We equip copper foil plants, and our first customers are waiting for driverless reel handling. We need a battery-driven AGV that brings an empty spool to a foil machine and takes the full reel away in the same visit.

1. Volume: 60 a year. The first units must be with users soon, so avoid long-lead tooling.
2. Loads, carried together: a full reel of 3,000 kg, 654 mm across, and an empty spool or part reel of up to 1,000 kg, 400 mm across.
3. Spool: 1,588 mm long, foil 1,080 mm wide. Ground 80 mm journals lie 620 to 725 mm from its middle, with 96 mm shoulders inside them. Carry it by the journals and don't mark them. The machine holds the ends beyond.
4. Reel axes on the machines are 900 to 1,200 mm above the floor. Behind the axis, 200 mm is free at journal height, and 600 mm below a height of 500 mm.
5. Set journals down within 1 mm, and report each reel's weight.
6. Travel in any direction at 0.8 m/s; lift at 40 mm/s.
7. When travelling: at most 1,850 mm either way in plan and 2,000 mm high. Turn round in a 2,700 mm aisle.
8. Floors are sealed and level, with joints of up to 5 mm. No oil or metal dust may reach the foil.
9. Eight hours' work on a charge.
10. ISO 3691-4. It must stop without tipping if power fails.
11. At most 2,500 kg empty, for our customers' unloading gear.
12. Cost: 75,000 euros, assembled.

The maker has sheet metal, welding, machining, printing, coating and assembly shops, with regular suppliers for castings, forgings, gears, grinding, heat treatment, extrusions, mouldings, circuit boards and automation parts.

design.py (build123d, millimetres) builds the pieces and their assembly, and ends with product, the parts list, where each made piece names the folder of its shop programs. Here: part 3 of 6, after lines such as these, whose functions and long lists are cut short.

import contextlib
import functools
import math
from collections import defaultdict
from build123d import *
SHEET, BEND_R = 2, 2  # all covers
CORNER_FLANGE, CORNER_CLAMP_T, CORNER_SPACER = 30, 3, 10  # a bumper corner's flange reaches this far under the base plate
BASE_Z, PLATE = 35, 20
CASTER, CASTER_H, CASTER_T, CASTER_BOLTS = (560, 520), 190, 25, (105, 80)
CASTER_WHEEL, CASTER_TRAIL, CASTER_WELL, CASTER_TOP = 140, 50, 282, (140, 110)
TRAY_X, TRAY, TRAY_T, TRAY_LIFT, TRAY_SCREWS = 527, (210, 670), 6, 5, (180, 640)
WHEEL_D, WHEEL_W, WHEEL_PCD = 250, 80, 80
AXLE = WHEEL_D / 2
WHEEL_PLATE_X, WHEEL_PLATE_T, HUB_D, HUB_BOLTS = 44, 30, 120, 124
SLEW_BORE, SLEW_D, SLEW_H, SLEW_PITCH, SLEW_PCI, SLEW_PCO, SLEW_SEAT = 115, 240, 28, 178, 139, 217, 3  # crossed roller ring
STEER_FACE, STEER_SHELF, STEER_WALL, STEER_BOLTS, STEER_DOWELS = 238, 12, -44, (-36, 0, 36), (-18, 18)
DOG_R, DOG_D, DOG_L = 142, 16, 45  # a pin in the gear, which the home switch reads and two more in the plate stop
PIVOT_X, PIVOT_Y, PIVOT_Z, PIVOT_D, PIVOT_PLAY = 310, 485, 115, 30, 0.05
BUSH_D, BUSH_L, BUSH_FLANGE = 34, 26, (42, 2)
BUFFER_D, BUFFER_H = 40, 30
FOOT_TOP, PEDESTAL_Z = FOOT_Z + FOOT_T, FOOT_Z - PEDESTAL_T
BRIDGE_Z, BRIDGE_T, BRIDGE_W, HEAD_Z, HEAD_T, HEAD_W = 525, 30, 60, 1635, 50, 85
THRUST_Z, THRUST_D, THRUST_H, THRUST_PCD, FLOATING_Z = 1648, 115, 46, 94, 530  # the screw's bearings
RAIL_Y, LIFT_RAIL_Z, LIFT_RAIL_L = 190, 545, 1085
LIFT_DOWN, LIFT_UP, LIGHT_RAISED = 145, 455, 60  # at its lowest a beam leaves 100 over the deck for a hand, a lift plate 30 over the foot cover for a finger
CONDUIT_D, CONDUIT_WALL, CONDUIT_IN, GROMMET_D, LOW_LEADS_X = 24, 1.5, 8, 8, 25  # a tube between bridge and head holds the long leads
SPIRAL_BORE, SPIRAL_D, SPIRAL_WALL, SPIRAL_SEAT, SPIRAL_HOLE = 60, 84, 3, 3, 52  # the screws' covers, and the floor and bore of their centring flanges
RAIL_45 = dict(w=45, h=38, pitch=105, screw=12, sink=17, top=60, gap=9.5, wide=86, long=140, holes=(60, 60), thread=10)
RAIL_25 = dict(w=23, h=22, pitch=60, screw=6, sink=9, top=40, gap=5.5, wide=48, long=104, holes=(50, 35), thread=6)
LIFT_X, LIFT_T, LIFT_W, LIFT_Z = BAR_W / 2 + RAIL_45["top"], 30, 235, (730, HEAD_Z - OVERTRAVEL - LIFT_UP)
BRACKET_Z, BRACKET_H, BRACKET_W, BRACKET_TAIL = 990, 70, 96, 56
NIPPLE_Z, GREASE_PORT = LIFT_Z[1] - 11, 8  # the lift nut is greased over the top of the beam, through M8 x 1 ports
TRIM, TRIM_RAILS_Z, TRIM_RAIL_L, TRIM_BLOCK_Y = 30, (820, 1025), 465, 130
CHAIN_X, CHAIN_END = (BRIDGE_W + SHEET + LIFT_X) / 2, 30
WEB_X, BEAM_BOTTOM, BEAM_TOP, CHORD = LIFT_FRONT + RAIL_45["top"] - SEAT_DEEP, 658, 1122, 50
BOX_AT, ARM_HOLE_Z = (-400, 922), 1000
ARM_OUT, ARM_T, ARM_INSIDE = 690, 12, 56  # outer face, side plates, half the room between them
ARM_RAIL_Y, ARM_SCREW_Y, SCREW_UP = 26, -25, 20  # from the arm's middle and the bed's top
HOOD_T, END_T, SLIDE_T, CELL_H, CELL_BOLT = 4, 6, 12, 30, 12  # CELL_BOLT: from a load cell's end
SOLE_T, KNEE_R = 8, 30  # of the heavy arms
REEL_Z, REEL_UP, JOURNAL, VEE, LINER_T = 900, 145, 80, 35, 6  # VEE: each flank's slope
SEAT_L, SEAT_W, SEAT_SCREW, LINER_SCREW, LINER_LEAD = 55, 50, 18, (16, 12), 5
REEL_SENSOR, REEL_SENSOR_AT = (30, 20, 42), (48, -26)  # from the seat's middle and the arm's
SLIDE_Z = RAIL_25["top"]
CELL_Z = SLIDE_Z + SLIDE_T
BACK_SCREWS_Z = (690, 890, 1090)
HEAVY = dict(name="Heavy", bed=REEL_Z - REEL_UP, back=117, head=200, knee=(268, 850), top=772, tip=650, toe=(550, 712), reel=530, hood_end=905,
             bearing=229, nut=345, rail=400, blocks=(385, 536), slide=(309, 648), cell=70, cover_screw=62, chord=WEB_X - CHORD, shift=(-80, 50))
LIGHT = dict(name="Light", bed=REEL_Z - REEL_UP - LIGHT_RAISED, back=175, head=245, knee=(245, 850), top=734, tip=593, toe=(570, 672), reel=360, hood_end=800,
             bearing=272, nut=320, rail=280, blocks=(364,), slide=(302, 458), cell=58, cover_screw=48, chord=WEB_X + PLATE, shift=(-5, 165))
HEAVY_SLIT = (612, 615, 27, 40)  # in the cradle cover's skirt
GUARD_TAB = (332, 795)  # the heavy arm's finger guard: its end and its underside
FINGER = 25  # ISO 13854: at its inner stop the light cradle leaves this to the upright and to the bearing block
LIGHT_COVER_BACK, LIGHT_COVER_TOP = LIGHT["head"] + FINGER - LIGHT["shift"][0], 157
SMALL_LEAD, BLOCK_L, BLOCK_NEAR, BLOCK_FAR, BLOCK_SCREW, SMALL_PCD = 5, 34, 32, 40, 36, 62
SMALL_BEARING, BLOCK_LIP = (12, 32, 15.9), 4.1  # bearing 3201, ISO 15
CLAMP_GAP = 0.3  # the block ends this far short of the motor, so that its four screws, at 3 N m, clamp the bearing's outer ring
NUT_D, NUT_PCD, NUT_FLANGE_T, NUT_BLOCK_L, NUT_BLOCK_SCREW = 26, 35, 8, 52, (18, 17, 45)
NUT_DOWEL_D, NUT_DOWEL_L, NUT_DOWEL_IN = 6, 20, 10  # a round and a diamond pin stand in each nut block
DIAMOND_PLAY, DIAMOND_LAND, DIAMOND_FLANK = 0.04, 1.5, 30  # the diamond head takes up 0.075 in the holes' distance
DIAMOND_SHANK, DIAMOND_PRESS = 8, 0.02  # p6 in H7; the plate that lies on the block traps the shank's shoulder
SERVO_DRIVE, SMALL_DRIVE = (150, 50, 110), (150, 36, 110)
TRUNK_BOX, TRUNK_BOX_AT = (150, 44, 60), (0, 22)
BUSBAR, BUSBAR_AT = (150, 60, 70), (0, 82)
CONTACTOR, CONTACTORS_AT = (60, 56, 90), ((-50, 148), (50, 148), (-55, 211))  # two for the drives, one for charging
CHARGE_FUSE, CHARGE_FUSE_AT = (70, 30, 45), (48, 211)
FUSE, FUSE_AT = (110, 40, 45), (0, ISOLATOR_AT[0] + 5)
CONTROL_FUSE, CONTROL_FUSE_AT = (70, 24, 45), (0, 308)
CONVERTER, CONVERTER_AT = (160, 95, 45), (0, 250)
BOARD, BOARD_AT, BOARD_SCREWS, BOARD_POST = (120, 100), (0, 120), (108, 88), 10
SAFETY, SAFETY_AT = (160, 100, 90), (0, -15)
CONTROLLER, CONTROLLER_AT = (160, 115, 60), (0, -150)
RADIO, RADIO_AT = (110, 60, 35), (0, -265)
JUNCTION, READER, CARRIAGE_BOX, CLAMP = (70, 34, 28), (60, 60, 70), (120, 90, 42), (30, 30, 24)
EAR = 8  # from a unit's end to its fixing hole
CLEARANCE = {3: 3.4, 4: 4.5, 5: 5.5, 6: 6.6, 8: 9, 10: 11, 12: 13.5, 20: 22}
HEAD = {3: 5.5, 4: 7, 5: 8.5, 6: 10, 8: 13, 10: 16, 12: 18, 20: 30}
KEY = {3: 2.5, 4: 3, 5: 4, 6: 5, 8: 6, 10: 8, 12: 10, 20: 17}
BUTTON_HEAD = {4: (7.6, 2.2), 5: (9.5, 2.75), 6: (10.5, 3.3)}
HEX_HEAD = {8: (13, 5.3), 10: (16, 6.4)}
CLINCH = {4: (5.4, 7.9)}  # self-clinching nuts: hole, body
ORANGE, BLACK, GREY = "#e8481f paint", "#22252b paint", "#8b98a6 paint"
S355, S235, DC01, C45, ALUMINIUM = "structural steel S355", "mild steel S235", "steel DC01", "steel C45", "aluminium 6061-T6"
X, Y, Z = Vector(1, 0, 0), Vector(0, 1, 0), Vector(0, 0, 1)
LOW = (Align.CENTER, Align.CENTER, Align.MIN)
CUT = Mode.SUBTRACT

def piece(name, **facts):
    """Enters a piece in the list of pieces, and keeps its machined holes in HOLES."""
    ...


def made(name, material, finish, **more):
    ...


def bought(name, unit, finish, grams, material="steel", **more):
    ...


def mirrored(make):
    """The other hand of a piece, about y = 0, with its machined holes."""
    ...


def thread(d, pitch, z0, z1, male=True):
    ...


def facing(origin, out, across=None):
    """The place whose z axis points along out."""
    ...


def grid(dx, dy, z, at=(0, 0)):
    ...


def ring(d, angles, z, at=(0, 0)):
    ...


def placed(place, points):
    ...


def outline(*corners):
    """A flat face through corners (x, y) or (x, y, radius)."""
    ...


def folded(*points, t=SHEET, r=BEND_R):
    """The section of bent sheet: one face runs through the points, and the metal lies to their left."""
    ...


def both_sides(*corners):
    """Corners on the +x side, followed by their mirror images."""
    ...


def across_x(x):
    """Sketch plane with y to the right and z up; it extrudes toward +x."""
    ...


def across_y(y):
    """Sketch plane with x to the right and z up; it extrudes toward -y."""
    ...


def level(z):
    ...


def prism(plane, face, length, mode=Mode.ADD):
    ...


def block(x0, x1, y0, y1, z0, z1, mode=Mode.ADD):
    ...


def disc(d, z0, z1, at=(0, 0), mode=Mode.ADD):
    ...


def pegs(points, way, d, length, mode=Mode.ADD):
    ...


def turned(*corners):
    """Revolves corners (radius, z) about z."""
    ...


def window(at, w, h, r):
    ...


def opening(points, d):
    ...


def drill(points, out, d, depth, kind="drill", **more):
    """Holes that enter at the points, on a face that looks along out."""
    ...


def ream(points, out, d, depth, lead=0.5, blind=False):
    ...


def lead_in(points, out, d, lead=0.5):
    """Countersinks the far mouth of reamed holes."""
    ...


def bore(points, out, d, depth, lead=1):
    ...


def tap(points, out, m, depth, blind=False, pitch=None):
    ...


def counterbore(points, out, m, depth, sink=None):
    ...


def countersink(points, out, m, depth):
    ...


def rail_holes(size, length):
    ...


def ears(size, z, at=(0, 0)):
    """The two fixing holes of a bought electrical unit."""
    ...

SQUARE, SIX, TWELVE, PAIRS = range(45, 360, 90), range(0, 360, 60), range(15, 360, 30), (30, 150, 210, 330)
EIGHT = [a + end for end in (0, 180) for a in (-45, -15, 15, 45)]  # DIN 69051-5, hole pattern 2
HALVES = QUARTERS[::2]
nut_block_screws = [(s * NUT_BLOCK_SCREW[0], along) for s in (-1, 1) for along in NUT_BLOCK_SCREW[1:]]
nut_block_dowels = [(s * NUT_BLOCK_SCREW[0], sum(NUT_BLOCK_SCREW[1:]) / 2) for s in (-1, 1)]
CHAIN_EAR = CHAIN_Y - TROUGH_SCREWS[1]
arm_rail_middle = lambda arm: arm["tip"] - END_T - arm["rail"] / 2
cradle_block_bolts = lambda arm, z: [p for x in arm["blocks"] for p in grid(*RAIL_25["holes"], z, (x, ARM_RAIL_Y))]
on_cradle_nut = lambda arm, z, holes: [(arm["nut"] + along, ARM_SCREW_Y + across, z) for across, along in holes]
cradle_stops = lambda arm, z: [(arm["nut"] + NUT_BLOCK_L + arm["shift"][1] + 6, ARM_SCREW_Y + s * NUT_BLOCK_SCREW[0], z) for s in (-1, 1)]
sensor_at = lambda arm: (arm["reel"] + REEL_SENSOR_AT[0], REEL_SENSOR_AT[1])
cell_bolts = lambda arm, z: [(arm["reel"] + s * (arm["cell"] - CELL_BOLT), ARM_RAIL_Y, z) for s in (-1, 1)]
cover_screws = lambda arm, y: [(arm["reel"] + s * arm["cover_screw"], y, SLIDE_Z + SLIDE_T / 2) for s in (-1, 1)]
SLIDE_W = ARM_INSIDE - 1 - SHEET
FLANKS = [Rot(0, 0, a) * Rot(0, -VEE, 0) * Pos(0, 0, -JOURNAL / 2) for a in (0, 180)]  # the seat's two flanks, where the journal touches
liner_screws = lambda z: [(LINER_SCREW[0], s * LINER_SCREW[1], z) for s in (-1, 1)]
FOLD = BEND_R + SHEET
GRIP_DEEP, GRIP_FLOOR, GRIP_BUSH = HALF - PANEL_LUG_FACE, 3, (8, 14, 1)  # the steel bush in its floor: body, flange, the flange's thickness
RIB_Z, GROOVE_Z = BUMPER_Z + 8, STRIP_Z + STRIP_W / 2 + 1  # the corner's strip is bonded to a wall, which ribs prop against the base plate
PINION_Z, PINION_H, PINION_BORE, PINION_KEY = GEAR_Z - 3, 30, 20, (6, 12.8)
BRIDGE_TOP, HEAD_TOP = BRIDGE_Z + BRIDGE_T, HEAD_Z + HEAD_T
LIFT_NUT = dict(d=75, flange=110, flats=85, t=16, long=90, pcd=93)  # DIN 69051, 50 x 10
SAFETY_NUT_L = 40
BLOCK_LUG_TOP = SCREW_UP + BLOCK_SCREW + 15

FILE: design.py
def arm_hood(arm):
    """Closes the upright's top and front, between its plates."""
    (x, z), end = arm["knee"], arm["hood_end"]
    low = x + (arm["head"] - x) * (end - z) / (BEAM_TOP - z)
    prism(across_y(ARM_INSIDE), folded((low, end), (arm["head"], BEAM_TOP), (arm["back"], BEAM_TOP), t=HOOD_T, r=HOOD_T), 2 * ARM_INSIDE)


@made("Heavy hood", S235, BLACK)
def make_heavy_hood():
    with BuildPart() as hood:
        arm_hood(HEAVY)
    return hood.part


@made("Light hood", S235, BLACK)
def make_light_hood():
    with BuildPart() as hood:
        arm_hood(LIGHT)
    return hood.part


def arm_bed(arm):
    block(arm["bearing"] + 3, arm["tip"] - END_T, -ARM_INSIDE, ARM_INSIDE, -PLATE, 0)
    tap([(arm_rail_middle(arm) + x, ARM_RAIL_Y, 0) for x in rail_holes(RAIL_25, arm["rail"])], Z, 6, PLATE)
    ream(cradle_stops(arm, 0), Z, 12, PLATE)


@made("Heavy bed", S355, BLACK)
def make_heavy_bed():
    with BuildPart() as bed:
        arm_bed(HEAVY)
    return bed.part


@made("Mirrored heavy bed", S355, BLACK)
def make_mirrored_heavy_bed():
    return mirrored(make_heavy_bed)


@made("Light bed", S355, BLACK)
def make_light_bed():
    with BuildPart() as bed:
        arm_bed(LIGHT)
    return bed.part


@made("Mirrored light bed", S355, BLACK)
def make_mirrored_light_bed():
    return mirrored(make_light_bed)


@made("Arm sole", S355, BLACK)
def make_arm_sole():  # closes a heavy arm to a box, so that both of its plates carry
    with BuildPart() as sole:
        block(HEAVY["chord"], HEAVY["toe"][0], -ARM_INSIDE, ARM_INSIDE, 0, SOLE_T)
    return sole.part


@made("Arm end", S355, BLACK)
def make_arm_end():
    with BuildPart() as end:
        block(-END_T, 0, -ARM_INSIDE, ARM_INSIDE, -PLATE + 4, 13)
    return end.part


back_screws = lambda x: [(x, s * (ARM_INSIDE + ARM_T / 2), z) for s in (-1, 1) for z in BACK_SCREWS_Z]


@made("Upright cover", DC01, BLACK)
def make_upright_cover():
    with BuildPart() as cover:
        with BuildSketch(across_x(-SHEET)):
            with Locations((0, (BEAM_BOTTOM + BEAM_TOP) / 2)):
                RectangleRounded(2 * (ARM_INSIDE + ARM_T), BEAM_TOP - BEAM_BOTTOM - 12, 3)
            opening([p[1:] for p in back_screws(0)], CLEARANCE[5])
            window((0, ARM_HOLE_Z), 70, 30, 14)
        extrude(amount=SHEET)
    return cover.part


BLOCK_W, BLOCK_HOLE = BLOCK_SCREW + 8, 25


@made("Bearing block", ALUMINIUM, "aluminium")
def make_bearing_block():
    length = BLOCK_L - CLAMP_GAP
    with BuildPart() as housing:
        block(-BLOCK_W, BLOCK_W, -BLOCK_NEAR, BLOCK_FAR, -length, 0)
        bore([(0, 0, -length)], -Z, SMALL_BEARING[1], length - BLOCK_LIP)
        drill([(0, 0, 0)], Z, BLOCK_HOLE, BLOCK_LIP)
        counterbore(ring(SMALL_PCD, SQUARE, 0), Z, 5, length)
        for y, out in ((-BLOCK_NEAR, -Y), (BLOCK_FAR, Y)):
            tap([(s * BLOCK_SCREW, y, -BLOCK_L / 2) for s in (-1, 1)], out, 6, 16, blind=True)
            ream([(0, y, -BLOCK_L / 2)], out, 8, 11)
    return housing.part


SLEEVE_BORE, SLEEVE_D, SLEEVE_FOOT, SLEEVE_PILOT = 18, 26, (32, 4), (BLOCK_HOLE - 0.2, 3)
SLEEVE_L = LIGHT["nut"] - NUT_FLANGE_T + LIGHT["shift"][0] - LIGHT["bearing"]


@made("Stop sleeve", ALUMINIUM, "aluminium")
def make_stop_sleeve():  # the light cradle's inner stop: the nut lands on it under the slide, out of a finger's reach
    (foot, t), (pilot, deep), r = SLEEVE_FOOT, SLEEVE_PILOT, SLEEVE_BORE / 2
    with BuildPart() as stop:
        turned((r, -deep), (pilot / 2 - 0.5, -deep), (pilot / 2, 0.5 - deep), (pilot / 2, 0), (foot / 2, 0), (foot / 2, t), (SLEEVE_D / 2, t), (SLEEVE_D / 2, SLEEVE_L), (r, SLEEVE_L))
    return stop.part


NUT_BLOCK_W, NUT_BLOCK_LOW = 25, 18


@made("Nut block", C45, "blackened steel")
def make_nut_block():
    with BuildPart() as holder:
        block(-NUT_BLOCK_W, NUT_BLOCK_W, -NUT_BLOCK_LOW, SCREW_UP, 0, NUT_BLOCK_L)
        bore([(0, 0, 0)], -Z, NUT_D, NUT_BLOCK_L)
        tap(ring(NUT_PCD, PAIRS, 0), -Z, 4, 10, blind=True)
        tap([(across, SCREW_UP, along) for across, along in nut_block_screws], Y, 6, 14.5, blind=True)
        for d, (across, along) in zip((NUT_DOWEL_D, DIAMOND_SHANK), nut_block_dowels):
            ream([(across, SCREW_UP, along)], Y, d, NUT_DOWEL_IN + 0.5)
    return holder.part

def slide_plate(arm):
    block(*arm["slide"], -SLIDE_W, SLIDE_W, SLIDE_Z, CELL_Z)
    drill(cradle_block_bolts(arm, CELL_Z), Z, CLEARANCE[6], SLIDE_T)
    drill(on_cradle_nut(arm, CELL_Z, nut_block_screws), Z, CLEARANCE[6], SLIDE_T)
    lead_in(on_cradle_nut(arm, SLIDE_Z, nut_block_dowels), -Z, NUT_DOWEL_D)  # turned over, the plate serves the other arm
    ream(on_cradle_nut(arm, CELL_Z, nut_block_dowels), Z, NUT_DOWEL_D, SLIDE_T)
    tap(ears(REEL_SENSOR, CELL_Z, sensor_at(arm)), Z, 5, SLIDE_T)
    tap(cell_bolts(arm, CELL_Z), Z, 10, SLIDE_T)
    for side in (-1, 1):
        tap(cover_screws(arm, side * SLIDE_W), Y * side, 4, 9, blind=True)


@made("Heavy slide", S355, "zinc steel")
def make_heavy_slide():
    with BuildPart() as plate:
        slide_plate(HEAVY)
    return plate.part


@made("Light slide", S355, "zinc steel")
def make_light_slide():
    with BuildPart() as plate:
        slide_plate(LIGHT)
    return plate.part


def cradle_cover(arm, top, tail, skirt):
    """An upturned channel over load cell and seat, notched for the journal; z from the arm's bed."""
    w, x, end, gap, nick = SLIDE_W + SHEET, arm["reel"], arm["slide"][1], SEAT_L + 7, REEL_UP - JOURNAL / 2 - 10
    prism(across_x(0), folded((w, 0), (w, top), (-w, top), (-w, 0)), end)
    prism(across_y(w), outline(*tail, *skirt, (end, top), (x + gap, top), (x + gap, REEL_UP - 20, 10), (x + JOURNAL / 2, nick, 10), (x - JOURNAL / 2, nick, 10),
                               (x - gap, REEL_UP - 20, 10), (x - gap, top)), 2 * w, Mode.INTERSECT)
    block(x + gap, end, -w, w, top - FOLD, top, CUT)
    face, bottom = end + FOLD + 1, skirt[-1][1]  # one cheek turns round the outer end, and over the top there
    prism(level(bottom), folded((end, -w), (face, -w), (face, w)), top - FOLD - bottom)
    prism(across_y(w), folded((face, top - FOLD - 1), (face, top), (x + gap, top)), 2 * w - FOLD - SHEET)
    for side in (-1, 1):
        pegs(cover_screws(arm, side * SLIDE_W), Y * side, CLEARANCE[4], SHEET, CUT)


@made("Heavy cradle cover", DC01, GREY)
def make_heavy_cradle_cover():
    x, end = GUARD_TAB[0], HEAVY["slide"][1]
    with BuildPart() as cover:
        cradle_cover(HEAVY, 153, [(380, 153), (380, 138), (280, 138, 3), (280, 97, 3), (x, 97), (x, SLIDE_Z)], [(598, SLIDE_Z), (598, 23), (end, 23)])
        block(*HEAVY_SLIT[:2], -ARM_INSIDE, ARM_INSIDE, *HEAVY_SLIT[2:], CUT)
    return cover.part


@made("Light cradle cover", DC01, GREY)
def make_light_cradle_cover():
    x, end = LIGHT["slide"]
    with BuildPart() as cover:
        cradle_cover(LIGHT, LIGHT_COVER_TOP, [(LIGHT_COVER_BACK, LIGHT_COVER_TOP), (LIGHT_COVER_BACK, SLIDE_Z)], [(end, SLIDE_Z)])
        block(LIGHT_COVER_BACK, x, -ARM_INSIDE, 0, 0, BLOCK_LUG_TOP + FINGER, CUT)  # round the bearing block
    return cover.part


@made("Mirrored light cradle cover", DC01, GREY)
def make_mirrored_light_cradle_cover():
    return mirrored(make_light_cradle_cover)


SEAT_BOTTOM = CELL_Z + CELL_H - REEL_UP
SEAT_APEX = -(JOURNAL / 2 + LINER_T) / math.cos(math.radians(VEE))
SEAT_TOP, SEAT_GRIP = -21, 10
SEAT_MOUTH = (SEAT_TOP - SEAT_APEX) / math.tan(math.radians(VEE))
SEAT_SECTION = [(0, SEAT_APEX, 12), *both_sides((SEAT_MOUTH, SEAT_TOP), (SEAT_L, SEAT_TOP), (SEAT_L, SEAT_BOTTOM))]


@made("Reel seat", C45, "blackened steel")
def make_reel_seat():  # about the reel's axis
    with BuildPart() as seat:
        prism(across_y(SEAT_W / 2), outline(*SEAT_SECTION), SEAT_W)
        counterbore([(s * SEAT_SCREW, 0, SEAT_TOP) for s in (-1, 1)], Z, 6, SEAT_TOP - SEAT_BOTTOM, SEAT_TOP - SEAT_BOTTOM - SEAT_GRIP)
        for flank in FLANKS:
            tap(placed(flank, liner_screws(-LINER_T)), Plane(flank).z_dir, 5, 12, blind=True)
    return seat.part


@made("Seat liner", "acetal (POM)", "white plastic")
def make_seat_liner():
    with BuildPart() as liner:
        block(-12, 28, -SEAT_W / 2, SEAT_W / 2, -LINER_T, 0)
        chamfer(liner.edges().filter_by(Axis.X).group_by(Axis.Z)[-1], LINER_LEAD)  # leads the spool's shoulder in
        countersink(liner_screws(0), Z, 5, LINER_T)
    return liner.part


# ================================================================ standard parts
@functools.cache
def make_screw(standard, m, length):
    with BuildPart() as screw:
        tip = [(0, -length), (0.38 * m, -length), (m / 2, 0.12 * m - length)]
        if standard == "ISO4762":
            top, key = m, KEY[m]
            turned(*tip, (m / 2, 0), (HEAD[m] / 2, 0), (HEAD[m] / 2, 0.9 * m), (HEAD[m] / 2 - 0.1 * m, m), (0, m))
        elif standard == "ISO7380":
            (d, top), key = BUTTON_HEAD[m], KEY[m - 1]
            turned(*tip, (m / 2, 0), (d / 2, 0), (d / 2, 0.15 * top), (0.4 * d, 0.6 * top), (0.24 * d, top), (0, top))
        elif standard == "ISO4017":
            turned(*tip, (m / 2, 0), (0, 0))
            hexagon(HEX_HEAD[m][0], 0, HEX_HEAD[m][1])
            return screw.part
        elif standard == "ISO4026":
            top, key = 0, m / 2
            turned(*tip, (m / 2, 0), (0, 0))
        else:
            top, key = 0, KEY[m - 1]
            turned(*tip, (m / 2, -0.62 * m), (1.12 * m, 0), (0, 0))
        with BuildSketch(level(top)):
            RegularPolygon(key / 2, 6, major_radius=False)
        extrude(amount=-0.4 * m, mode=CUT)
    return screw.part


def sleeve(outside, inside, z0, z1):
    with BuildPart() as part:
        disc(outside, z0, z1)
        disc(inside, z0, z1, mode=CUT)
    return part.part


def dowel(d, length):
    with BuildPart() as pin:
        turned((0, 0), (0.4 * d, 0), (d / 2, 0.1 * d), (d / 2, length - 0.1 * d), (0.4 * d, length), (0, length))
    return pin.part


def hexagon(across, z0, z1):
    with BuildSketch(level(z0)) as shape:
        RegularPolygon(across / 2, 6, major_radius=False)
    extrude(shape.sketch, z1 - z0)


def nut(m, across, height):
    with BuildPart() as part:
        hexagon(across, 0, height)
        disc(m, 0, height, mode=CUT)
    return part.part


@bought("Panel pin", "grooved pin ISO 8740 6 x 16", "bright steel", 3.5)
def make_panel_pin():  # its ridges stand out to 6.25, and are not drawn
    return dowel(6, 16)


@piece("Bracket dowel", bought="ISO2338 12x36")
def make_bracket_dowel():
    return dowel(12, 36)


@piece("Mast dowel", bought="ISO2338 16x50")
def make_mast_dowel():
    return dowel(16, 50)


@piece("Head dowel", bought="ISO2338 12x36")
def make_head_dowel():
    return dowel(12, 36)


@piece("Cradle stop", bought="ISO2338 12x40")
def make_cradle_stop():
    return dowel(12, 40)


@piece("Steering stop", bought="ISO2338 16x45")
def make_steering_stop():
    return dowel(DOG_D, DOG_L)


@piece("Steering dowel", bought="ISO2338 8x40")
def make_steering_dowel():
    return dowel(8, 40)


@piece("Locating pin", bought="ISO2338 8x20")
def make_locating_pin():
    return dowel(8, 20)


@piece("Nut dowel", bought="ISO2338 6x20")
def make_nut_dowel():
    return dowel(NUT_DOWEL_D, NUT_DOWEL_L)


@bought("Diamond pin", "diamond locating pin, hardened: shank 8 p6 x 10, head 5.96 x 10 with two lands of 1.5", "bright steel", 5)
def make_diamond_pin():  # its lands lie on y
    shank, r, slope = (DIAMOND_SHANK + DIAMOND_PRESS) / 2, (NUT_DOWEL_D - DIAMOND_PLAY) / 2, math.tan(math.radians(DIAMOND_FLANK))
    tip = math.sqrt(r ** 2 - (DIAMOND_LAND / 2) ** 2) + DIAMOND_LAND / 2 / slope
    with BuildPart() as pin:
        turned((0, 0), (shank - 0.5, 0), (shank, 0.5), (shank, NUT_DOWEL_IN), (r, NUT_DOWEL_IN), (r, NUT_DOWEL_L - 0.5), (r - 0.5, NUT_DOWEL_L), (0, NUT_DOWEL_L))
        for turn in HALVES:
            prism(Plane(turn * Pos(0, 0, NUT_DOWEL_IN)), outline((0, -tip), (shank, -tip), (shank, tip), (0, tip), (tip * slope, 0)), NUT_DOWEL_L - NUT_DOWEL_IN, CUT)
    return pin.part


def clinch_nut(m):
    with BuildPart() as part:
        turned((m / 2, -0.9), (CLINCH[m][0] / 2, -0.9), (CLINCH[m][0] / 2, 0), (CLINCH[m][1] / 2, 0), (CLINCH[m][1] / 2, 2), (m / 2, 2))
    return part.part


@piece("Panel nut", bought="CLINCH M4")
def make_panel_nut():
    return clinch_nut(4)


@piece("Switch nut", bought="ISO4035 M12x1")
def make_switch_nut():
    return nut(12, 18, 6)


@piece("Contact nut", bought="ISO4035 M12")
def make_contact_nut():
    return nut(12, 18, 6)


@piece("Aerial nut", bought="ISO4035 M10")
def make_aerial_nut():
    return nut(10, 16, 5)


@bought("Contact washer", "conical spring washer DIN 6796 M12, pressed flat", "zinc steel", 12, "spring steel")
def make_contact_washer():
    return sleeve(29, 13, 0, 3)


LUG_BARREL = 21


@bought("Cable lug", "angled tubular cable lug 25 mm2, M12", "tin", 14, "copper")
def make_cable_lug():
    with BuildPart() as lug:
        add(sleeve(22, 13, 0, 3))
        block(8, 21, -5, 5, 0, 3)
        disc(11, 0, 22, (LUG_BARREL, 0))
    return lug.part


@bought("Tray spacer", "spacer sleeve 6.4 x 14 x 5, steel", "zinc steel", 5)
def make_tray_spacer():
    return sleeve(14, 6.4, 0, TRAY_LIFT)


@bought("Corner spacer", "spacer sleeve 5.3 x 10 x 5, steel", "zinc steel", 2)
def make_corner_spacer():
    return sleeve(CORNER_SPACER, 5.3, RIB_Z, BASE_Z)


GREASE_THREAD, FITTING_L, ELBOW = thread(GREASE_PORT, 1, 0, -5.5), 12, (6, 14)  # the elbow's outlet: over its seat, and from its axis


@bought("Grease nipple", "grease nipple DIN 71412 A M8 x 1", "zinc steel", 5, threads=GREASE_THREAD)
def make_grease_nipple():
    with BuildPart() as nipple:
        hexagon(9, 0, 3)
        turned((0, -5.5), (GREASE_PORT / 2, -5.5), (GREASE_PORT / 2, 3), (2.3, 5), (2.3, 6.5), (3.25, 7.5), (3.25, 8.5), (2, 10.5), (0, 10.5))
    return nipple.part


@bought("Grease fitting", "straight fitting M8 x 1 for a 4 mm grease line", "nickel", 7, "brass", threads=GREASE_THREAD)
def make_grease_fitting():
    with BuildPart() as fitting:
        hexagon(10, 0, 5)
        disc(GREASE_PORT, -5.5, FITTING_L)
        disc(2.5, -5.5, FITTING_L, mode=CUT)
    return fitting.part


@bought("Grease elbow", "swivel elbow M8 x 1 for a 4 mm grease line", "nickel", 12, "brass", threads=GREASE_THREAD)
def make_grease_elbow():
    with BuildPart() as elbow:
        block(-5, 5, -5, 5, 0, 11)
        disc(GREASE_PORT, -5.5, 0)
        pegs([(0, 0, ELBOW[0])], X, GREASE_PORT, ELBOW[1])
    return elbow.part


@bought("Cable gland", "cable gland M12 x 1.5 for 4 to 7 mm, with strain relief", "nickel", 12, "brass", threads=thread(12, 1.5, 0, -6))
def make_cable_gland():
    with BuildPart() as gland:
        hexagon(14, 0, 3)
        turned((0, -6), (6, -6), (6, 6), (6.8, 6), (6.8, 19, 2), (0, 19))
        disc(7, -6, 19, mode=CUT)
    return gland.part


@bought("Grommet", "push-in strain relief grommet for an 8 mm hole and a 3.5 mm lead", "black rubber", 0.5, "rubber")
def make_grommet():
    with BuildPart() as grommet:
        turned((2, -2), (GROMMET_D / 2, -2), (GROMMET_D / 2, 0), (6, 0), (6, 4, 1), (1.8, 4))
    return grommet.part


@bought("Grip bush", "knurled compression limiter M6 x 3 with flange, steel", "zinc steel", 1.3)
def make_grip_bush():
    d, flange, t = GRIP_BUSH
    with BuildPart() as bush:
        turned((3.3, 0), (d / 2 - 0.3, 0), (d / 2, 0.3), (d / 2, GRIP_FLOOR), (flange / 2, GRIP_FLOOR), (flange / 2, GRIP_FLOOR + t), (3.3, GRIP_FLOOR + t))
    return bush.part


@bought("Board post", "hexagon standoff M3 x 10, male-female, brass", "brass", 2, "brass", threads=thread(3, 0.5, 0, -5))
def make_board_post():
    with BuildPart() as post:
        hexagon(5.5, 0, BOARD_POST)
        disc(3, -5, 0)
        tap([(0, 0, BOARD_POST)], Z, 3, 7)
    return post.part


@bought("Pinion washer", "large washer ISO 7093 M8, 24 x 2", "zinc steel", 6)
def make_pinion_washer():
    return sleeve(24, 8.4, 0, 2)


@bought("Buffer", "stop buffer 40 x 30, polyurethane rubber 90 Shore A, one stud M8", "black rubber", 75, "rubber", threads=thread(8, 1.25, 0, -16))
def make_buffer():
    with BuildPart() as buffer:
        turned((0, -16), (4, -16), (4, 0), (BUFFER_D / 2, 0), (BUFFER_D / 2, BUFFER_H, 2), (0, BUFFER_H))
    return buffer.part


@bought("Lifting eye", "eye bolt DIN 580 M20, 1200 kg", "zinc steel", 450, threads=thread(20, 2.5, 0, -30))
def make_lifting_eye():
    with BuildPart() as eye:
        turned((0, -30), (10, -30), (10, 0), (20, 0), (20, 7), (14, 14), (0, 14))
        with Locations(facing((0, 0, 35), Y)):
            Torus(28, 8)
    return eye.part


@bought("Pivot bush", "wrapped flanged bush 30 x 34 x 26, steel, bronze and PTFE", "grey steel", 48)
def make_pivot_bush():  # drawn as it sits in its H7 bore; free, it is 0.06 larger
    (d, t), r = BUSH_FLANGE, PIVOT_D / 2
    with BuildPart() as bush:
        turned((r, t - BUSH_L), (BUSH_D / 2, t - BUSH_L), (BUSH_D / 2, 0), (d / 2, 0), (d / 2, t), (r, t))
    return bush.part


# ================================================================ bearings, rails and ball screws
SLEWING_RING = "bolted crossed roller bearing 115 x 240 x 28, static 135 kN"
THRUST_BEARING = "double-row angular contact ball screw bearing 40 x 115 x 46, flanged, sealed, 72 kN"
FLOATING_BEARING = "deep groove ball bearing 6206-2RS, 30 x 62 x 16"
DRIVE_BEARING = "double-row angular contact ball bearing 3201-2RS, 12 x 32 x 15.9"


@bought("Slewing outer ring", SLEWING_RING, "ground steel", 3971, "bearing steel")
def make_slewing_outer_ring():
    with BuildPart() as race:
        add(sleeve(SLEW_D, SLEW_PITCH + 0.2, 0, SLEW_H))
        counterbore(ring(SLEW_PCO, range(0, 360, 30), SLEW_H), Z, 8, SLEW_H, 9)
    return race.part


@bought("Slewing inner ring", SLEWING_RING, "ground steel", 2829, "bearing steel")
def make_slewing_inner_ring():
    with BuildPart() as race:
        add(sleeve(SLEW_PITCH, SLEW_BORE, 0, SLEW_H))
        tap(ring(SLEW_PCI, TWELVE, SLEW_H), Z, 8, SLEW_H)
    return race.part


@bought("Thrust outer ring", THRUST_BEARING, "ground steel", 2450, "bearing steel")
def make_thrust_outer_ring():
    with BuildPart() as race:
        add(sleeve(THRUST_D, 58.1, 0, THRUST_H))
        drill(ring(THRUST_PCD, TWELVE, THRUST_H), Z, CLEARANCE[8], THRUST_H)
    return race.part


@bought("Thrust inner ring", THRUST_BEARING, "ground steel", 450, "bearing steel")
def make_thrust_inner_ring():
    return sleeve(58, 40, 0, THRUST_H)


@bought("Floating outer ring", FLOATING_BEARING, "ground steel", 140, "bearing steel")
def make_floating_outer_ring():
    with BuildPart() as race:
        add(sleeve(62, 41.1, 0, 16))
        disc(48.1, 3.95, 12.05, mode=CUT)  # the balls' track
    return race.part


@bought("Floating inner ring", FLOATING_BEARING, "ground steel", 60, "bearing steel")
def make_floating_inner_ring():
    with BuildPart() as race:
        add([sleeve(41, 30, 0, 16), sleeve(48, 40, 4, 12)])
    return race.part


@bought("Drive bearing outer ring", DRIVE_BEARING, "ground steel", 40, "bearing steel")
def make_drive_bearing_outer_ring():
    return sleeve(SMALL_BEARING[1], 19.1, -BLOCK_LIP - SMALL_BEARING[2], -BLOCK_LIP)


@bought("Drive bearing inner ring", DRIVE_BEARING, "ground steel", 18, "bearing steel")
def make_drive_bearing_inner_ring():
    return sleeve(19, SMALL_BEARING[0], -BLOCK_LIP - SMALL_BEARING[2], -BLOCK_LIP)


def lock_nut(m, d, height):
    with BuildPart() as part:
        add(sleeve(d, m, 0, height))
        with PolarLocations(d / 2, 4):
            Box(d / 10, d / 7, height, align=LOW, mode=CUT)
    return part.part


@bought("Lift lock nut", "precision lock nut M40 x 1.5", "blackened steel", 170, threads=thread(40, 1.5, 0, 18, False))
def make_lift_lock_nut():
    return lock_nut(40, 56, 18)


@bought("Drive lock nut", "precision lock nut M12 x 1", "blackened steel", 10, threads=thread(12, 1, 0, 8, False))
def make_drive_lock_nut():
    return lock_nut(12, 18.6, 8)


@bought("Circlip", "external circlip DIN 471 30 x 1.5", "blackened steel", 3, "spring steel", flexible=True)
def make_circlip():
    with BuildPart() as clip:
        add(sleeve(37, 28.6, -1.5, 0))
        block(0, 20, -2, 2, -1.5, 0, CUT)
    return clip.part


def rail_section(size, play):
    w, waist, h = size["w"] / 2 + play, 0.36 * size["w"] + play, size["h"]
    return outline(*both_sides((w, -play), (w, 0.45 * h), (waist, 0.58 * h), (waist, 0.68 * h), (w, 0.8 * h), (w, 0.95 * h + play), (w - 0.05 * h, h + play)))


def rail(size, length):
    with BuildPart() as bar:
        prism(across_x(-length / 2), rail_section(size, 0), length)
        counterbore([(x, 0, size["h"]) for x in rail_holes(size, length)], Z, size["screw"], size["h"], size["sink"])
    return bar.part


def guide_block(size):
    half, wide, steel = size["long"] / 2, size["wide"] / 2, 0.375 * size["long"]
    with BuildPart() as runner:
        block(-steel, steel, -wide, wide, size["gap"], size["top"])
        block(-half, half, 0.6 - wide, wide - 0.6, size["gap"], size["top"] - 1.5)  # end caps and wipers
        prism(across_x(-half), rail_section(size, 0.15), 2 * half, CUT)
        tap(grid(*size["holes"], size["top"]), Z, size["thread"], 1.5 * size["thread"] + 1)
    return runner.part


GUIDE_45, GUIDE_25 = "profile rail and carriage 45, low, 77 kN", "profile rail and carriage 25, long, 32.7 kN"


@bought("Lift rail", GUIDE_45, "ground steel", 11300, "bearing steel")
def make_lift_rail():
    return rail(RAIL_45, LIFT_RAIL_L)


@bought("Trim rail", GUIDE_45, "ground steel", 4800, "bearing steel")
def make_trim_rail():
    return rail(RAIL_45, TRIM_RAIL_L)


@bought("Guide block", GUIDE_45, "ground steel", 2300, "bearing steel")
def make_guide_block():
    return guide_block(RAIL_45)


@bought("Heavy arm rail", GUIDE_25, "ground steel", 1280, "bearing steel")
def make_heavy_arm_rail():
    return rail(RAIL_25, HEAVY["rail"])


@bought("Light arm rail", GUIDE_25, "ground steel", 900, "bearing steel")
def make_light_arm_rail():
    return rail(RAIL_25, LIGHT["rail"])


@bought("Cradle block", GUIDE_25, "bright steel", 690, "bearing steel")
def make_cradle_block():
    with BuildPart() as runner:
        add(guide_block(RAIL_25))
        pegs([(0, RAIL_25["wide"] / 2, RAIL_25["h"])], Y, 6, 3)  # its grease nipple
    return runner.part


def key(d, width, z0, z1, play=0, mode=Mode.ADD):
    """A DIN 6885 key standing in its shaft, or with play the keyway for it."""
    block(0, d / 2 + 0.42 * width + 10 * play, -width / 2 - play, width / 2 + play, z0, z1, mode)


def ball_nut(d0, d, flange, flats, t, long, pcd, m, holes=PAIRS):
    with BuildPart() as body:
        disc(flange, -t, 0)
        block(-flange, flange, -flats / 2, flats / 2, -t, 0, Mode.INTERSECT)
        turned((0, 0), (d / 2 - 0.01, 0), (d / 2 - 0.01, long - 1), (d / 2 - 1, long), (0, long))
        disc(d0 + 0.4, -t, long, mode=CUT)
        drill(ring(pcd, holes, 0), Z, CLEARANCE[m], t)
        if holes is EIGHT:
            tap([(flange / 2, 0, -t / 2)], X, GREASE_PORT, 10, pitch=1)
    return body.part


LIFT_SCREW, SMALL_SCREW = "ball screw and nut 50 x 10, ground, 72 kN, with safety nut", "ball screw and nut 16 x 5, compact nut, 11 kN"
COUPLING_Z, COUPLING_L, LIFT_SHAFT, SCREW_END = FOOT_TOP + 6, 80, 25, 22
SET_SCREWS = ((LIFT_SHAFT, 16), (SCREW_END, COUPLING_L - 16))  # on which shaft, and how far along the coupling
THRUST_TOP = THRUST_Z + THRUST_H
END_FLOAT = 1.5  # each way in the lower bearing, for the mast's tolerance and the screw's growth


@bought("Lift screw", LIFT_SCREW, "bright steel", 16500, "bearing steel", threads=thread(40, 1.5, THRUST_TOP, THRUST_TOP + 19))
def make_lift_screw():
    low, groove, seat = COUPLING_Z + COUPLING_L / 2 + 2, FLOATING_Z - END_FLOAT, FLOATING_Z + 16 + END_FLOAT
    with BuildPart() as screw:
        turned((0, low), (SCREW_END / 2 - 1, low), (SCREW_END / 2, low + 1), (SCREW_END / 2, groove - 8), (15, groove - 7), (15, groove - 1.6), (14.3, groove - 1.6), (14.3, groove),
               (15, groove), (15, seat), (19, seat), (19, seat + 16), (25, seat + 20), (25, THRUST_Z), (20, THRUST_Z), (20, THRUST_TOP + 18), (19, THRUST_TOP + 19), (0, THRUST_TOP + 19))
        key(SCREW_END, 6, low + 3, low + 35)
    return screw.part


@bought("Lift nut", LIFT_SCREW, "grey steel", 2400, "bearing steel")
def make_lift_nut():
    return ball_nut(50, m=10, holes=EIGHT, **LIFT_NUT)


@bought("Safety nut", LIFT_SCREW, "bronze", 800, "bronze")
def make_safety_nut():
    """Its solid thread runs clear in the screw's groove, and takes the load if the balls are lost."""
    return sleeve(LIFT_NUT["d"], 50.4, -LIFT_NUT["t"] - SAFETY_NUT_L, -LIFT_NUT["t"])


LOWER_SPIRAL = "telescopic spiral spring cover 60 x 900, closed 100, for a 50 mm screw"  # it works from 228 to 828
UPPER_SPIRAL = "telescopic spiral spring cover 60 x 750, closed 60, for a 50 mm screw"  # it works from 94 to 694
NUT_FOOT, NUT_TOP = BRACKET_Z - LIFT_NUT["t"] - SAFETY_NUT_L, BRACKET_Z + LIFT_NUT["long"]
SPIRAL_BELOW, SPIRAL_ABOVE = NUT_FOOT - BRIDGE_TOP - 2 * SPIRAL_SEAT, HEAD_Z - NUT_TOP - 2 * SPIRAL_SEAT


def spiral_cover(length):
    """Keeps the grease on a lift screw, and hands and dust off it; its turns are drawn as one cone"""
    with BuildPart() as cover:
        turned((SPIRAL_D / 2 - SPIRAL_WALL, 0), (SPIRAL_D / 2, 0), (SPIRAL_BORE / 2 + SPIRAL_WALL, length), (SPIRAL_BORE / 2, length))
    return cover.part


@bought("Heavy lower spiral", LOWER_SPIRAL, "blackened steel", 1100, "spring steel")
def make_heavy_lower_spiral():
    return spiral_cover(SPIRAL_BELOW)


@bought("Heavy upper spiral", UPPER_SPIRAL, "blackened steel", 900, "spring steel")
def make_heavy_upper_spiral():
    return spiral_cover(SPIRAL_ABOVE)


@bought("Light lower spiral", LOWER_SPIRAL, "blackened steel", 1100, "spring steel")
def make_light_lower_spiral():
    return spiral_cover(SPIRAL_BELOW + LIGHT_RAISED)


@bought("Light upper spiral", UPPER_SPIRAL, "blackened steel", 900, "spring steel")
def make_light_upper_spiral():
    return spiral_cover(SPIRAL_ABOVE - LIGHT_RAISED)


DRIVE_FLAT = 4.2  # the motor drives it by a flat


def small_screw(length):
    seat = -BLOCK_LIP
    with BuildPart() as screw:
        turned((0, -56), (4.5, -56), (5, -55.5), (5, -29), (6, -29), (6, seat), (8, seat), (8, length - 1), (7, length), (0, length))
        block(DRIVE_FLAT, 6, -6, 6, -56, -32, CUT)
    return screw.part


@bought("Shift screw", SMALL_SCREW, "bright steel", 400, "bearing steel", threads=thread(12, 1, -29, -20))
def make_shift_screw():
    return small_screw(250)


@bought("Trim screw", SMALL_SCREW, "bright steel", 220, "bearing steel", threads=thread(12, 1, -29, -20))
def make_trim_screw():
    return small_screw(114)


@bought("Drive nut", SMALL_SCREW, "grey steel", 130, "bearing steel")
def make_drive_nut():
    return ball_nut(16, NUT_D, 44, 32, NUT_FLANGE_T, 32, NUT_PCD, 4)


@bought("Lift coupling", "fail-safe jaw coupling 60 x 80, steel hubs, bores 25 and 22 keyed, 160 N m", "blackened steel", 1400)
def make_lift_coupling():
    with BuildPart() as coupling:
        turned((LIFT_SHAFT / 2, 0), (30, 0), (30, 32), (28, 33), (28, 47), (30, 48), (30, COUPLING_L), (SCREW_END / 2, COUPLING_L), (SCREW_END / 2, COUPLING_L / 2), (LIFT_SHAFT / 2, COUPLING_L / 2))
        key(LIFT_SHAFT, 8, 0, COUPLING_L / 2, 0.02, CUT)
        key(SCREW_END, 6, COUPLING_L / 2, COUPLING_L, 0.02, CUT)
        for d, z in SET_SCREWS:
            tap([(-30, 0, z)], -X, 8, 31 - d / 2)
    return coupling.part


# ================================================================ gear motors: the flange on z = 0, the output toward +z
LIFT_UNIT, LIFT_REDUCER = "servo motor 130, 48 V 2 kW 6.4 N m, spring brake 16 N m, multi-turn encoder", "planetary gearbox 115, 10:1, 150 N m, long shaft"
STEER_UNIT, STEER_REDUCER = "servo motor 80, 48 V 750 W 2.4 N m, multi-turn safety encoder", "planetary gearbox 90, 15:1, 110 N m"
WHEEL_UNIT, WHEEL_REDUCER = "traction motor 140, 48 V 2 kW 6.4 N m, spring brake 6 N m with latching hand release, safety encoder", "planetary hub gearbox 120, 40:1, 600 N m"
SMALL_UNIT = "integrated servo gear motor 48 V 200 W 0.64 N m, planetary gearbox 5:1, hollow shaft, brake 1.5 N m, absolute encoder, CAN, separate 24 V logic supply"
LIFT_GEARING = dict(d=115, size=130, gearbox=120, motor=150, brake=40, encoder=22, pilot=80, pcd=100, m=10, shaft=LIFT_SHAFT, reach=74, key=8, bolt=(8, 25, 145), spigot=110, stub=(22, 55))
STEER_GEARING = dict(d=88, size=80, gearbox=85, motor=92, brake=0, encoder=20, pilot=60, pcd=76, m=5, shaft=PINION_BORE, reach=44.5, key=6, bolt=(5, 20, 90), spigot=70, stub=(19, 35))
CARRIER, ROTOR_SHAFT, SUN_D, MOTOR_FLANGE = (-48, -24), 16, 26, 10
motor_bolts = lambda u, below: ring(u["bolt"][2], SQUARE, -u["gearbox"] - below)


def gearbox(u):
    with BuildPart() as case:
        disc(u["d"], -u["gearbox"], 0)
        disc(u["pilot"] - 0.03, 0, 3)
        square_flange(u["size"], -u["gearbox"], 18)
        tap(motor_bolts(u, 0), -Z, u["bolt"][0], 18)
        disc(u["d"] - 24, -u["gearbox"], CARRIER[1] + 0.1, mode=CUT)
        disc(u["spigot"], -u["gearbox"], 4 - u["gearbox"], mode=CUT)
        disc(u["shaft"] + 10.1, CARRIER[1], 3, mode=CUT)
        tap(ring(u["pcd"], SQUARE, 0), Z, u["m"], 20)
    return case.part


def gearbox_output(u, seat, end_screw=0):
    with BuildPart() as output:
        disc(u["d"] - 26, *CARRIER)
        disc(SUN_D + 1, CARRIER[0], CARRIER[0] + 15, mode=CUT)
        disc(u["shaft"] + 10, CARRIER[1], seat)
        disc(u["shaft"], seat, u["reach"])
        key(u["shaft"], u["key"], u["reach"] - 28, u["reach"] - 2)
        if end_screw:
            tap([(0, 0, u["reach"])], Z, end_screw, 19)
    return output.part


def sun(face, carrier, stub):
    """A gearbox's input: the hub that takes the motor's shaft, and the sun wheel."""
    with BuildPart() as shaft:
        turned((stub[0] / 2, face + 6), (16, face + 6), (16, carrier - 4), (SUN_D / 2, carrier - 4), (SUN_D / 2, carrier + 14), (0, carrier + 14), (0, face + stub[1]), (stub[0] / 2, face + stub[1]))
    return shaft.part


def square_flange(size, z, t):
    prism(level(z), outline(*((x, y, size / 13) for x, y, _ in grid(size, size, 0))), t)


def octagon(size, z0, z1, corner=0.295):
    h, c = size / 2, size / 2 - size * corner
    prism(level(z0), outline(*both_sides((c, -h), (h, -c), (h, c), (c, h))), z1 - z0)


def stator(size, z0, z1, stub):
    """The room of the rotor, between two end shields."""
    disc(0.62 * size, z0 + 14, z1 - 14, mode=CUT)
    disc(ROTOR_SHAFT + 0.1, z0, z0 + 14, mode=CUT)
    disc(stub[0] + 0.1, z1 - 14, z1 + 3, mode=CUT)


def motor(u, socket):
    z1 = -u["gearbox"]
    with BuildPart() as case:
        octagon(u["size"], z1 - u["motor"], z1)
        square_flange(u["size"], z1 - MOTOR_FLANGE, MOTOR_FLANGE)
        disc(u["spigot"] - 0.04, z1, z1 + 3)
        drill(motor_bolts(u, 0), Z, CLEARANCE[u["bolt"][0]], MOTOR_FLANGE)
        pegs([socket * (u["size"] / 2) + Z * (z1 - 50)], socket, 30, 22)  # socket of the hybrid cable
        stator(u["size"], z1 - u["motor"], z1, u["stub"])
    return case.part


def rotor(size, z0, z1, tail, stub):
    with BuildPart() as shaft:
        disc(ROTOR_SHAFT, tail, z0 + 15)
        disc(stub[0], z1 - 15, z1 + stub[1])
        disc(0.62 * size - 1, z0 + 14.1, z1 - 14.1)
    return shaft.part


def encoder(d, z0, z1):
    with BuildPart() as cap:
        turned((0, z0), (d / 2, z0, 4), (d / 2, z1), (ROTOR_SHAFT / 2 + 2, z1), (ROTOR_SHAFT / 2 + 2, z0 + 4), (0, z0 + 4))
    return cap.part


motor_end = lambda u: -u["gearbox"] - u["motor"]
unit_rotor = lambda u: rotor(u["size"], motor_end(u), -u["gearbox"], motor_end(u) - u["brake"] - 10, u["stub"])
unit_encoder = lambda u: encoder(0.8 * u["size"], motor_end(u) - u["brake"] - u["encoder"], motor_end(u) - u["brake"])


@bought("Lift sun wheel", LIFT_REDUCER, "bright steel", 400)
def make_lift_sun_wheel():
    return sun(-LIFT_GEARING["gearbox"], CARRIER[0], LIFT_GEARING["stub"])


@bought("Lift gearbox", LIFT_REDUCER, "aluminium", 4600)
def make_lift_gearbox():
    return gearbox(LIFT_GEARING)


@bought("Lift gearbox output", LIFT_REDUCER, "bright steel", 1700)
def make_lift_gearbox_output():
    return gearbox_output(LIFT_GEARING, 6)


@bought("Lift motor", LIFT_UNIT, "black paint", 6200)
def make_lift_motor():
    return motor(LIFT_GEARING, X)


@bought("Lift rotor", LIFT_UNIT, "bright steel", 2600)
def make_lift_rotor():
    return unit_rotor(LIFT_GEARING)


@bought("Lift brake", LIFT_UNIT, "zinc steel", 1900)
def make_lift_brake():
    return sleeve(122, ROTOR_SHAFT + 2, motor_end(LIFT_GEARING) - LIFT_GEARING["brake"], motor_end(LIFT_GEARING))


@bought("Lift encoder", LIFT_UNIT, "red plastic", 200, "plastic")
def make_lift_encoder():
    return unit_encoder(LIFT_GEARING)


@bought("Steering sun wheel", STEER_REDUCER, "bright steel", 200)
def make_steering_sun_wheel():
    return sun(-STEER_GEARING["gearbox"], CARRIER[0], STEER_GEARING["stub"])


@bought("Steering gearbox", STEER_REDUCER, "red paint", 1900)
def make_steering_gearbox():
    return gearbox(STEER_GEARING)


@bought("Steering gearbox output", STEER_REDUCER, "bright steel", 700)
def make_steering_gearbox_output():
    return gearbox_output(STEER_GEARING, PINION_Z - STEER_FACE, 8)


@bought("Steering motor", STEER_UNIT, "black paint", 1800)
def make_steering_motor():
    return motor(STEER_GEARING, -Y)


@bought("Steering rotor", STEER_UNIT, "bright steel", 700)
def make_steering_rotor():
    return unit_rotor(STEER_GEARING)


@bought("Steering encoder", STEER_UNIT, "black plastic", 120, "plastic")
def make_steering_encoder():
    return unit_encoder(STEER_GEARING)


HUB_FLANGE, HUB_END, HUB_FACE, WHEEL_WEB, RIM_D = 12, 84, 99, 12, 210
WHEEL_MOTOR = (140, -122, -148, -162)  # diameter; ends of motor, brake and encoder
HUB_CARRIER, WHEEL_STUB = (22, 50), (19, 35)
traction_bolts = lambda z: ring(122, SQUARE, z)


@bought("Hub sun wheel", WHEEL_REDUCER, "bright steel", 200)
def make_hub_sun_wheel():
    return sun(-HUB_FLANGE, HUB_CARRIER[0], WHEEL_STUB)


@bought("Hub gearbox", WHEEL_REDUCER, "grey paint", 6000)
def make_hub_gearbox():
    with BuildPart() as case:
        prism(level(-HUB_FLANGE), outline(*((x, y, 12) for x, y, _ in grid(HUB_BOLTS + 26, HUB_BOLTS + 26, 0))), HUB_FLANGE)
        disc(HUB_D - 0.04, 0, HUB_END)
        disc(HUB_D - 24, -HUB_FLANGE, 50.1, mode=CUT)
        disc(50.1, 0, HUB_END, mode=CUT)
        drill(grid(HUB_BOLTS, HUB_BOLTS, 0), Z, CLEARANCE[10], HUB_FLANGE)
        tap(traction_bolts(-HUB_FLANGE), -Z, 6, HUB_FLANGE)
    return case.part

@bought("Wheel hub", WHEEL_REDUCER, "bright steel", 3200)
def make_wheel_hub():
    with BuildPart() as hub:
        disc(HUB_D - 26, *HUB_CARRIER)
        disc(SUN_D + 1, HUB_CARRIER[0], HUB_CARRIER[0] + 15, mode=CUT)
        disc(50, 50, HUB_FACE + 10)
        disc(HUB_D - 10, HUB_END + 0.2, HUB_FACE)
        tap(ring(WHEEL_PCD, SIX, HUB_FACE), Z, 10, HUB_FACE - HUB_END - 0.2)
    return hub.part


@bought("Traction motor", WHEEL_UNIT, "black paint", 6500)
def make_traction_motor():
    d, end = WHEEL_MOTOR[:2]
    with BuildPart() as case:
        disc(d, end, -HUB_FLANGE)
        block(d / 2 - 6, d / 2 + 24, -25, 25, -112, -58)  # terminal box
        disc(HUB_D - 24.04, -HUB_FLANGE, 3 - HUB_FLANGE)  # pilot
        drill(traction_bolts(end), -Z, CLEARANCE[6], -HUB_FLANGE - end)
        stator(d, end, -HUB_FLANGE, WHEEL_STUB)
    return case.part


@bought("Traction rotor", WHEEL_UNIT, "bright steel", 2600)
def make_traction_rotor():
    return rotor(*WHEEL_MOTOR[:2], -HUB_FLANGE, WHEEL_MOTOR[2] - 6, WHEEL_STUB)


@bought("Traction brake", WHEEL_UNIT, "zinc steel", 1500)
def make_traction_brake():
    middle = (WHEEL_MOTOR[1] + WHEEL_MOTOR[2]) / 2
    with BuildPart() as brake:
        add(sleeve(108, ROTOR_SHAFT + 2, WHEEL_MOTOR[2], WHEEL_MOTOR[1]))
        pegs([(50, 0, middle)], X, 8, 22)  # the release lever, reached behind an end panel; the vehicle can then be towed without power
        pegs([(72, 0, middle)], X, 14, 14)
    return brake.part


@bought("Traction encoder", WHEEL_UNIT, "red plastic", 100, "plastic")
def make_traction_encoder():
    return encoder(70, WHEEL_MOTOR[3], WHEEL_MOTOR[2])


DRIVE_WHEEL = "polyurethane drive wheel 250 x 80, 93 Shore A, antistatic, cast iron centre, 1200 kg"
WHEEL_MID = WHEEL_PLATE_X + WHEEL_PLATE_T


@bought("Wheel centre", DRIVE_WHEEL, "black paint", 6400, "cast iron")
def make_wheel_centre():
    with BuildPart() as centre:
        add(sleeve(RIM_D, RIM_D - 22, WHEEL_MID - WHEEL_W / 2, WHEEL_MID + WHEEL_W / 2))
        add(sleeve(RIM_D - 10, 50.04, HUB_FACE, HUB_FACE + WHEEL_WEB))
        drill(ring(WHEEL_PCD, SIX, HUB_FACE + WHEEL_WEB), Z, CLEARANCE[10], WHEEL_WEB)
    return centre.part


@bought("Tyre", DRIVE_WHEEL, "#8a4a32 rubber", 1400, "polyurethane")
def make_tyre():
    z0, z1 = WHEEL_MID - WHEEL_W / 2, WHEEL_MID + WHEEL_W / 2
    with BuildPart() as tyre:
        turned((RIM_D / 2, z0), (AXLE, z0, 5), (AXLE, z1, 5), (RIM_D / 2, z1))
    return tyre.part


SMALL_SIZE, SMALL_LONG = 60, 160


def small_gear_motor(angled):
    h, face = SMALL_SIZE / 2, -BLOCK_L
    with BuildPart() as case:
        block(-h, h, -h, h, face - SMALL_SIZE, face)
        if angled:
            block(h, SMALL_LONG - h, 2 - h, h - 2, face - SMALL_SIZE + 2, face - 2)
        else:
            octagon(SMALL_SIZE - 2, face - SMALL_LONG, face - SMALL_SIZE, 0.11)
        disc(SMALL_BEARING[1] - 0.04, face, -BLOCK_LIP - SMALL_BEARING[2])  # this spigot clamps the bearing's outer ring
        disc(26, face, 0, mode=CUT)
        disc(20.1, face - 30, face, mode=CUT)
        tap(ring(SMALL_PCD, SQUARE, face), Z, 5, 14)
    return case.part


@bought("Shift motor", SMALL_UNIT, "black paint", 2100)
def make_shift_motor():
    return small_gear_motor(True)


@bought("Trim motor", SMALL_UNIT, "black paint", 1900)
def make_trim_motor():
    return small_gear_motor(False)


@bought("Hollow shaft", SMALL_UNIT, "bright steel", 60)
def make_hollow_shaft():
    with BuildPart() as shaft:
        add(sleeve(20, 10, -BLOCK_L - 29.9, -BLOCK_L))
        block(DRIVE_FLAT, 6, -4, 4, -BLOCK_L - 29.9, -BLOCK_L)
    return shaft.part


TWIN_CASTER = "twin-wheel swivel castor 140 x 2 x 65, crowned polyurethane treads, trail 50, top plate 140 x 110 tapped M12, 2000 kg"
TREAD, CROWN = (10, 75), 3.5
CASTER_AXLE = (0, CASTER_TRAIL, CASTER_WHEEL / 2 - CASTER_H)


@bought("Caster top", TWIN_CASTER, "zinc steel", 2600)
def make_caster_top():
    with BuildPart() as top:
        prism(level(-14), outline(*((x, y, 12) for x, y, _ in grid(*CASTER_TOP, 0))), 14)
        turned((0, -14), (48, -14), (48, -26), (15, -26), (15, -36), (22, -36), (22, -41), (0, -41))  # race and king pin
        tap(grid(*CASTER_BOLTS, 0), Z, 12, 14)
    return top.part


@bought("Caster fork", TWIN_CASTER, "zinc steel", 2900)
def make_caster_fork():
    _, y, z = CASTER_AXLE
    with BuildPart() as fork:
        turned((15.05, -26.05), (50, -26.05), (50, -46), (0, -46), (0, -41.5), (22.5, -41.5), (22.5, -35.95), (15.05, -35.95))
        prism(across_x(-9.5), outline((-42, -46), (y - 22, z - 28, 18), (y + 26, z - 28, 18), (46, -46)), 19)
        pegs([(-10, y, z)], X, 25.1, 20, CUT)
    return fork.part


@bought("Caster wheels", TWIN_CASTER, "#8a4a32 plastic", 8600, "cast iron")
def make_caster_wheels():
    r, (near, far) = CASTER_WHEEL / 2, TREAD
    with BuildPart() as wheels:
        with BuildSketch(Plane.XZ):
            with BuildLine():
                Polyline((r - CROWN, near), (20, near), (20, near - 0.4), (12.5, near - 0.4), (12.5, 0), (0, 0), (0, far - 2), (20, far - 2), (20, far - 6), (r - 18, far - 6), (r - 16, far), (r - CROWN, far))
                ThreePointArc((r - CROWN, far), (r, (near + far) / 2), (r - CROWN, near))
            make_face()
            mirror(about=Plane.XZ)
        revolve(axis=Axis.Z)
    return wheels.part


# ================================================================ electrical units
def housed(size, plugs=3, fins=0):
    """A case on two ears, with a row of keyed sockets on top."""
    length, wide, high = size
    with BuildPart() as case:
        prism(level(0), outline(*((x, y, 3) for x, y, _ in grid(length, wide, 0))), high - 8)
        block(-length / 2 - 2 * EAR, length / 2 + 2 * EAR, -12, 12, 0, 2)
        with Locations((0, 0, high - 8)):
            with GridLocations(length / plugs, 0, plugs, 1):
                Box(length / plugs - 6, min(wide - 8, 24), 8, align=LOW)
        if fins:
            with Locations((0, wide / 2, 12)):
                with GridLocations((length - 20) / fins, 0, fins, 1):
                    Box(6, 20, high, align=LOW, mode=CUT)
        drill(ears(size, 2), Z, CLEARANCE[5], 2)
    return case.part


@bought("Servo drive", "servo drive 48 V, 50 A, 120 A peak, CANopen, safe torque off, brake output, encoder splitter, inrush limiter, separate 24 V logic supply", "#3a3f46 paint", 1100, "aluminium")
def make_servo_drive():
    return housed(SERVO_DRIVE, 5, 10)


@bought("Small servo drive", "servo drive 48 V, 25 A, 32 A peak, CANopen, safe torque off, brake output, encoder splitter, inrush limiter, separate 24 V logic supply", "#3a3f46 paint", 700, "aluminium")
def make_small_servo_drive():
    return housed(SMALL_DRIVE, 5, 10)


@bought("Trunk junction", "hybrid junction box: 48 V 40 A, 24 V logic supply, CAN and safety signals in, two trunks of 20 A out", "#2b2c30 paint", 400, "aluminium")
def make_trunk_junction():
    return housed(TRUNK_BOX, 6)


@bought("Charge fuse", "fuse 80 V 125 A in its holder", "white plastic", 120, "plastic")
def make_charge_fuse():
    return housed(CHARGE_FUSE, 2)


@bought("Distribution block", "two-pole distribution block 48 V 250 A with branch fuses", "grey plastic", 900, "plastic")
def make_distribution_block():
    return housed(BUSBAR, 6)


@bought("Contactor", "DC contactor 48 V 250 A, coil 24 V 6 W, mirror contact", "black plastic", 650, "plastic")
def make_contactor():
    return housed(CONTACTOR, 2)


@bought("Main fuse", "fuse 80 V 250 A in its holder", "white plastic", 250, "plastic")
def make_main_fuse():
    return housed(FUSE, 2)


@bought("Control fuse", "two-pole fuse holder with fuses 80 V 15 A", "grey plastic", 90, "plastic")
def make_control_fuse():
    return housed(CONTROL_FUSE, 3)


@bought("Converter", "DC/DC converter 48 V to 24 V 15 A, with remote on/off input", "aluminium", 800, "aluminium")
def make_converter():
    return housed(CONVERTER, 3, 10)


@bought("Safety controller", "modular safety controller 24 V 14 W, 36 inputs, 12 outputs of 2 A, speed and angle monitors for 4 encoders", "yellow plastic", 950, "plastic")
def make_safety_controller():
    return housed(SAFETY, 10)


@bought("Vehicle controller", "AGV navigation controller 24 V 25 W, CAN, Ethernet, I/O", "#2d5f9a paint", 1200, "aluminium")
def make_vehicle_controller():
    return housed(CONTROLLER, 4, 10)


@bought("Wireless client", "industrial wireless LAN client 24 V 5 W", "grey paint", 350, "aluminium")
def make_wireless_client():
    return housed(RADIO, 2)


@bought("Corner junction", "M12 junction box, 6 ports, 24 V", "yellow plastic", 140, "plastic")
def make_corner_junction():
    return housed(JUNCTION, 3)


@bought("Code reader", "floor code reader camera 24 V 6 W", "#2d5f9a paint", 300, "aluminium")
def make_code_reader():
    return housed(READER, 1)


@bought("Carriage box", "CAN junction box 48 V 20 A and 24 V logic, with two-channel load cell amplifier and safe load contact (PL d), two sensor and two sensing edge inputs", "#2b2c30 paint", 550, "aluminium")
def make_carriage_box():
    return housed(CARRIAGE_BOX, 3)


@bought("Reel sensor", "laser distance sensor 24 V, 5 to 400 mm, spot 0.5", "#2d5f9a plastic", 60, "plastic")
def make_reel_sensor():
    """Looks up at the spool: the trim finds its shoulder's edge by it, and the shift its axis."""
    length, wide, high = REEL_SENSOR
    with BuildPart() as sensor:
        block(-length / 2, length / 2, -wide / 2, wide / 2, 0, high)
        block(-length / 2 - 2 * EAR, length / 2 + 2 * EAR, -6, 6, 0, 2)
        block(-10, 10, -5, 5, high - 1, high, CUT)  # its window
        drill(ears(REEL_SENSOR, 2), Z, CLEARANCE[5], 2)
    return sensor.part


CORE_PITCH = 7  # of a loom's four cores, two by two


@bought("Cable clamp", "split strain relief clamp for four cores of 7", "black plastic", 20, "plastic")
def make_cable_clamp():
    """The cores run across it."""
    length, wide, high = CLAMP
    with BuildPart() as clamp:
        block(-length / 2, length / 2, -wide / 2, wide / 2, 0, high)
        block(-length / 2 - 2 * EAR, length / 2 + 2 * EAR, -8, 8, 0, 2)
        pegs([(0, -wide / 2, high / 2)], Y, 17, wide, CUT)
        drill(ears(CLAMP, 2), Z, CLEARANCE[5], 2)
    return clamp.part


@bought("Chain bracket", "end bracket of an energy chain 17 x 17, radius 50, with strain relief", "black plastic", 12, "plastic")
def make_chain_bracket():
    with BuildPart() as bracket:
        block(-CHAIN_END / 2, CHAIN_END / 2, -10, 10, 0, 20)
        block(-10, 10, 10, CHAIN_EAR + 7, 0, 3)
        pegs([(-CHAIN_END / 2, 0, LIFT_X - CHAIN_X)], X, 11, CHAIN_END, CUT)
        drill([(0, CHAIN_EAR, 3)], Z, CLEARANCE[5], 3)
    return bracket.part


BATTERY_POLE = (200, 60)
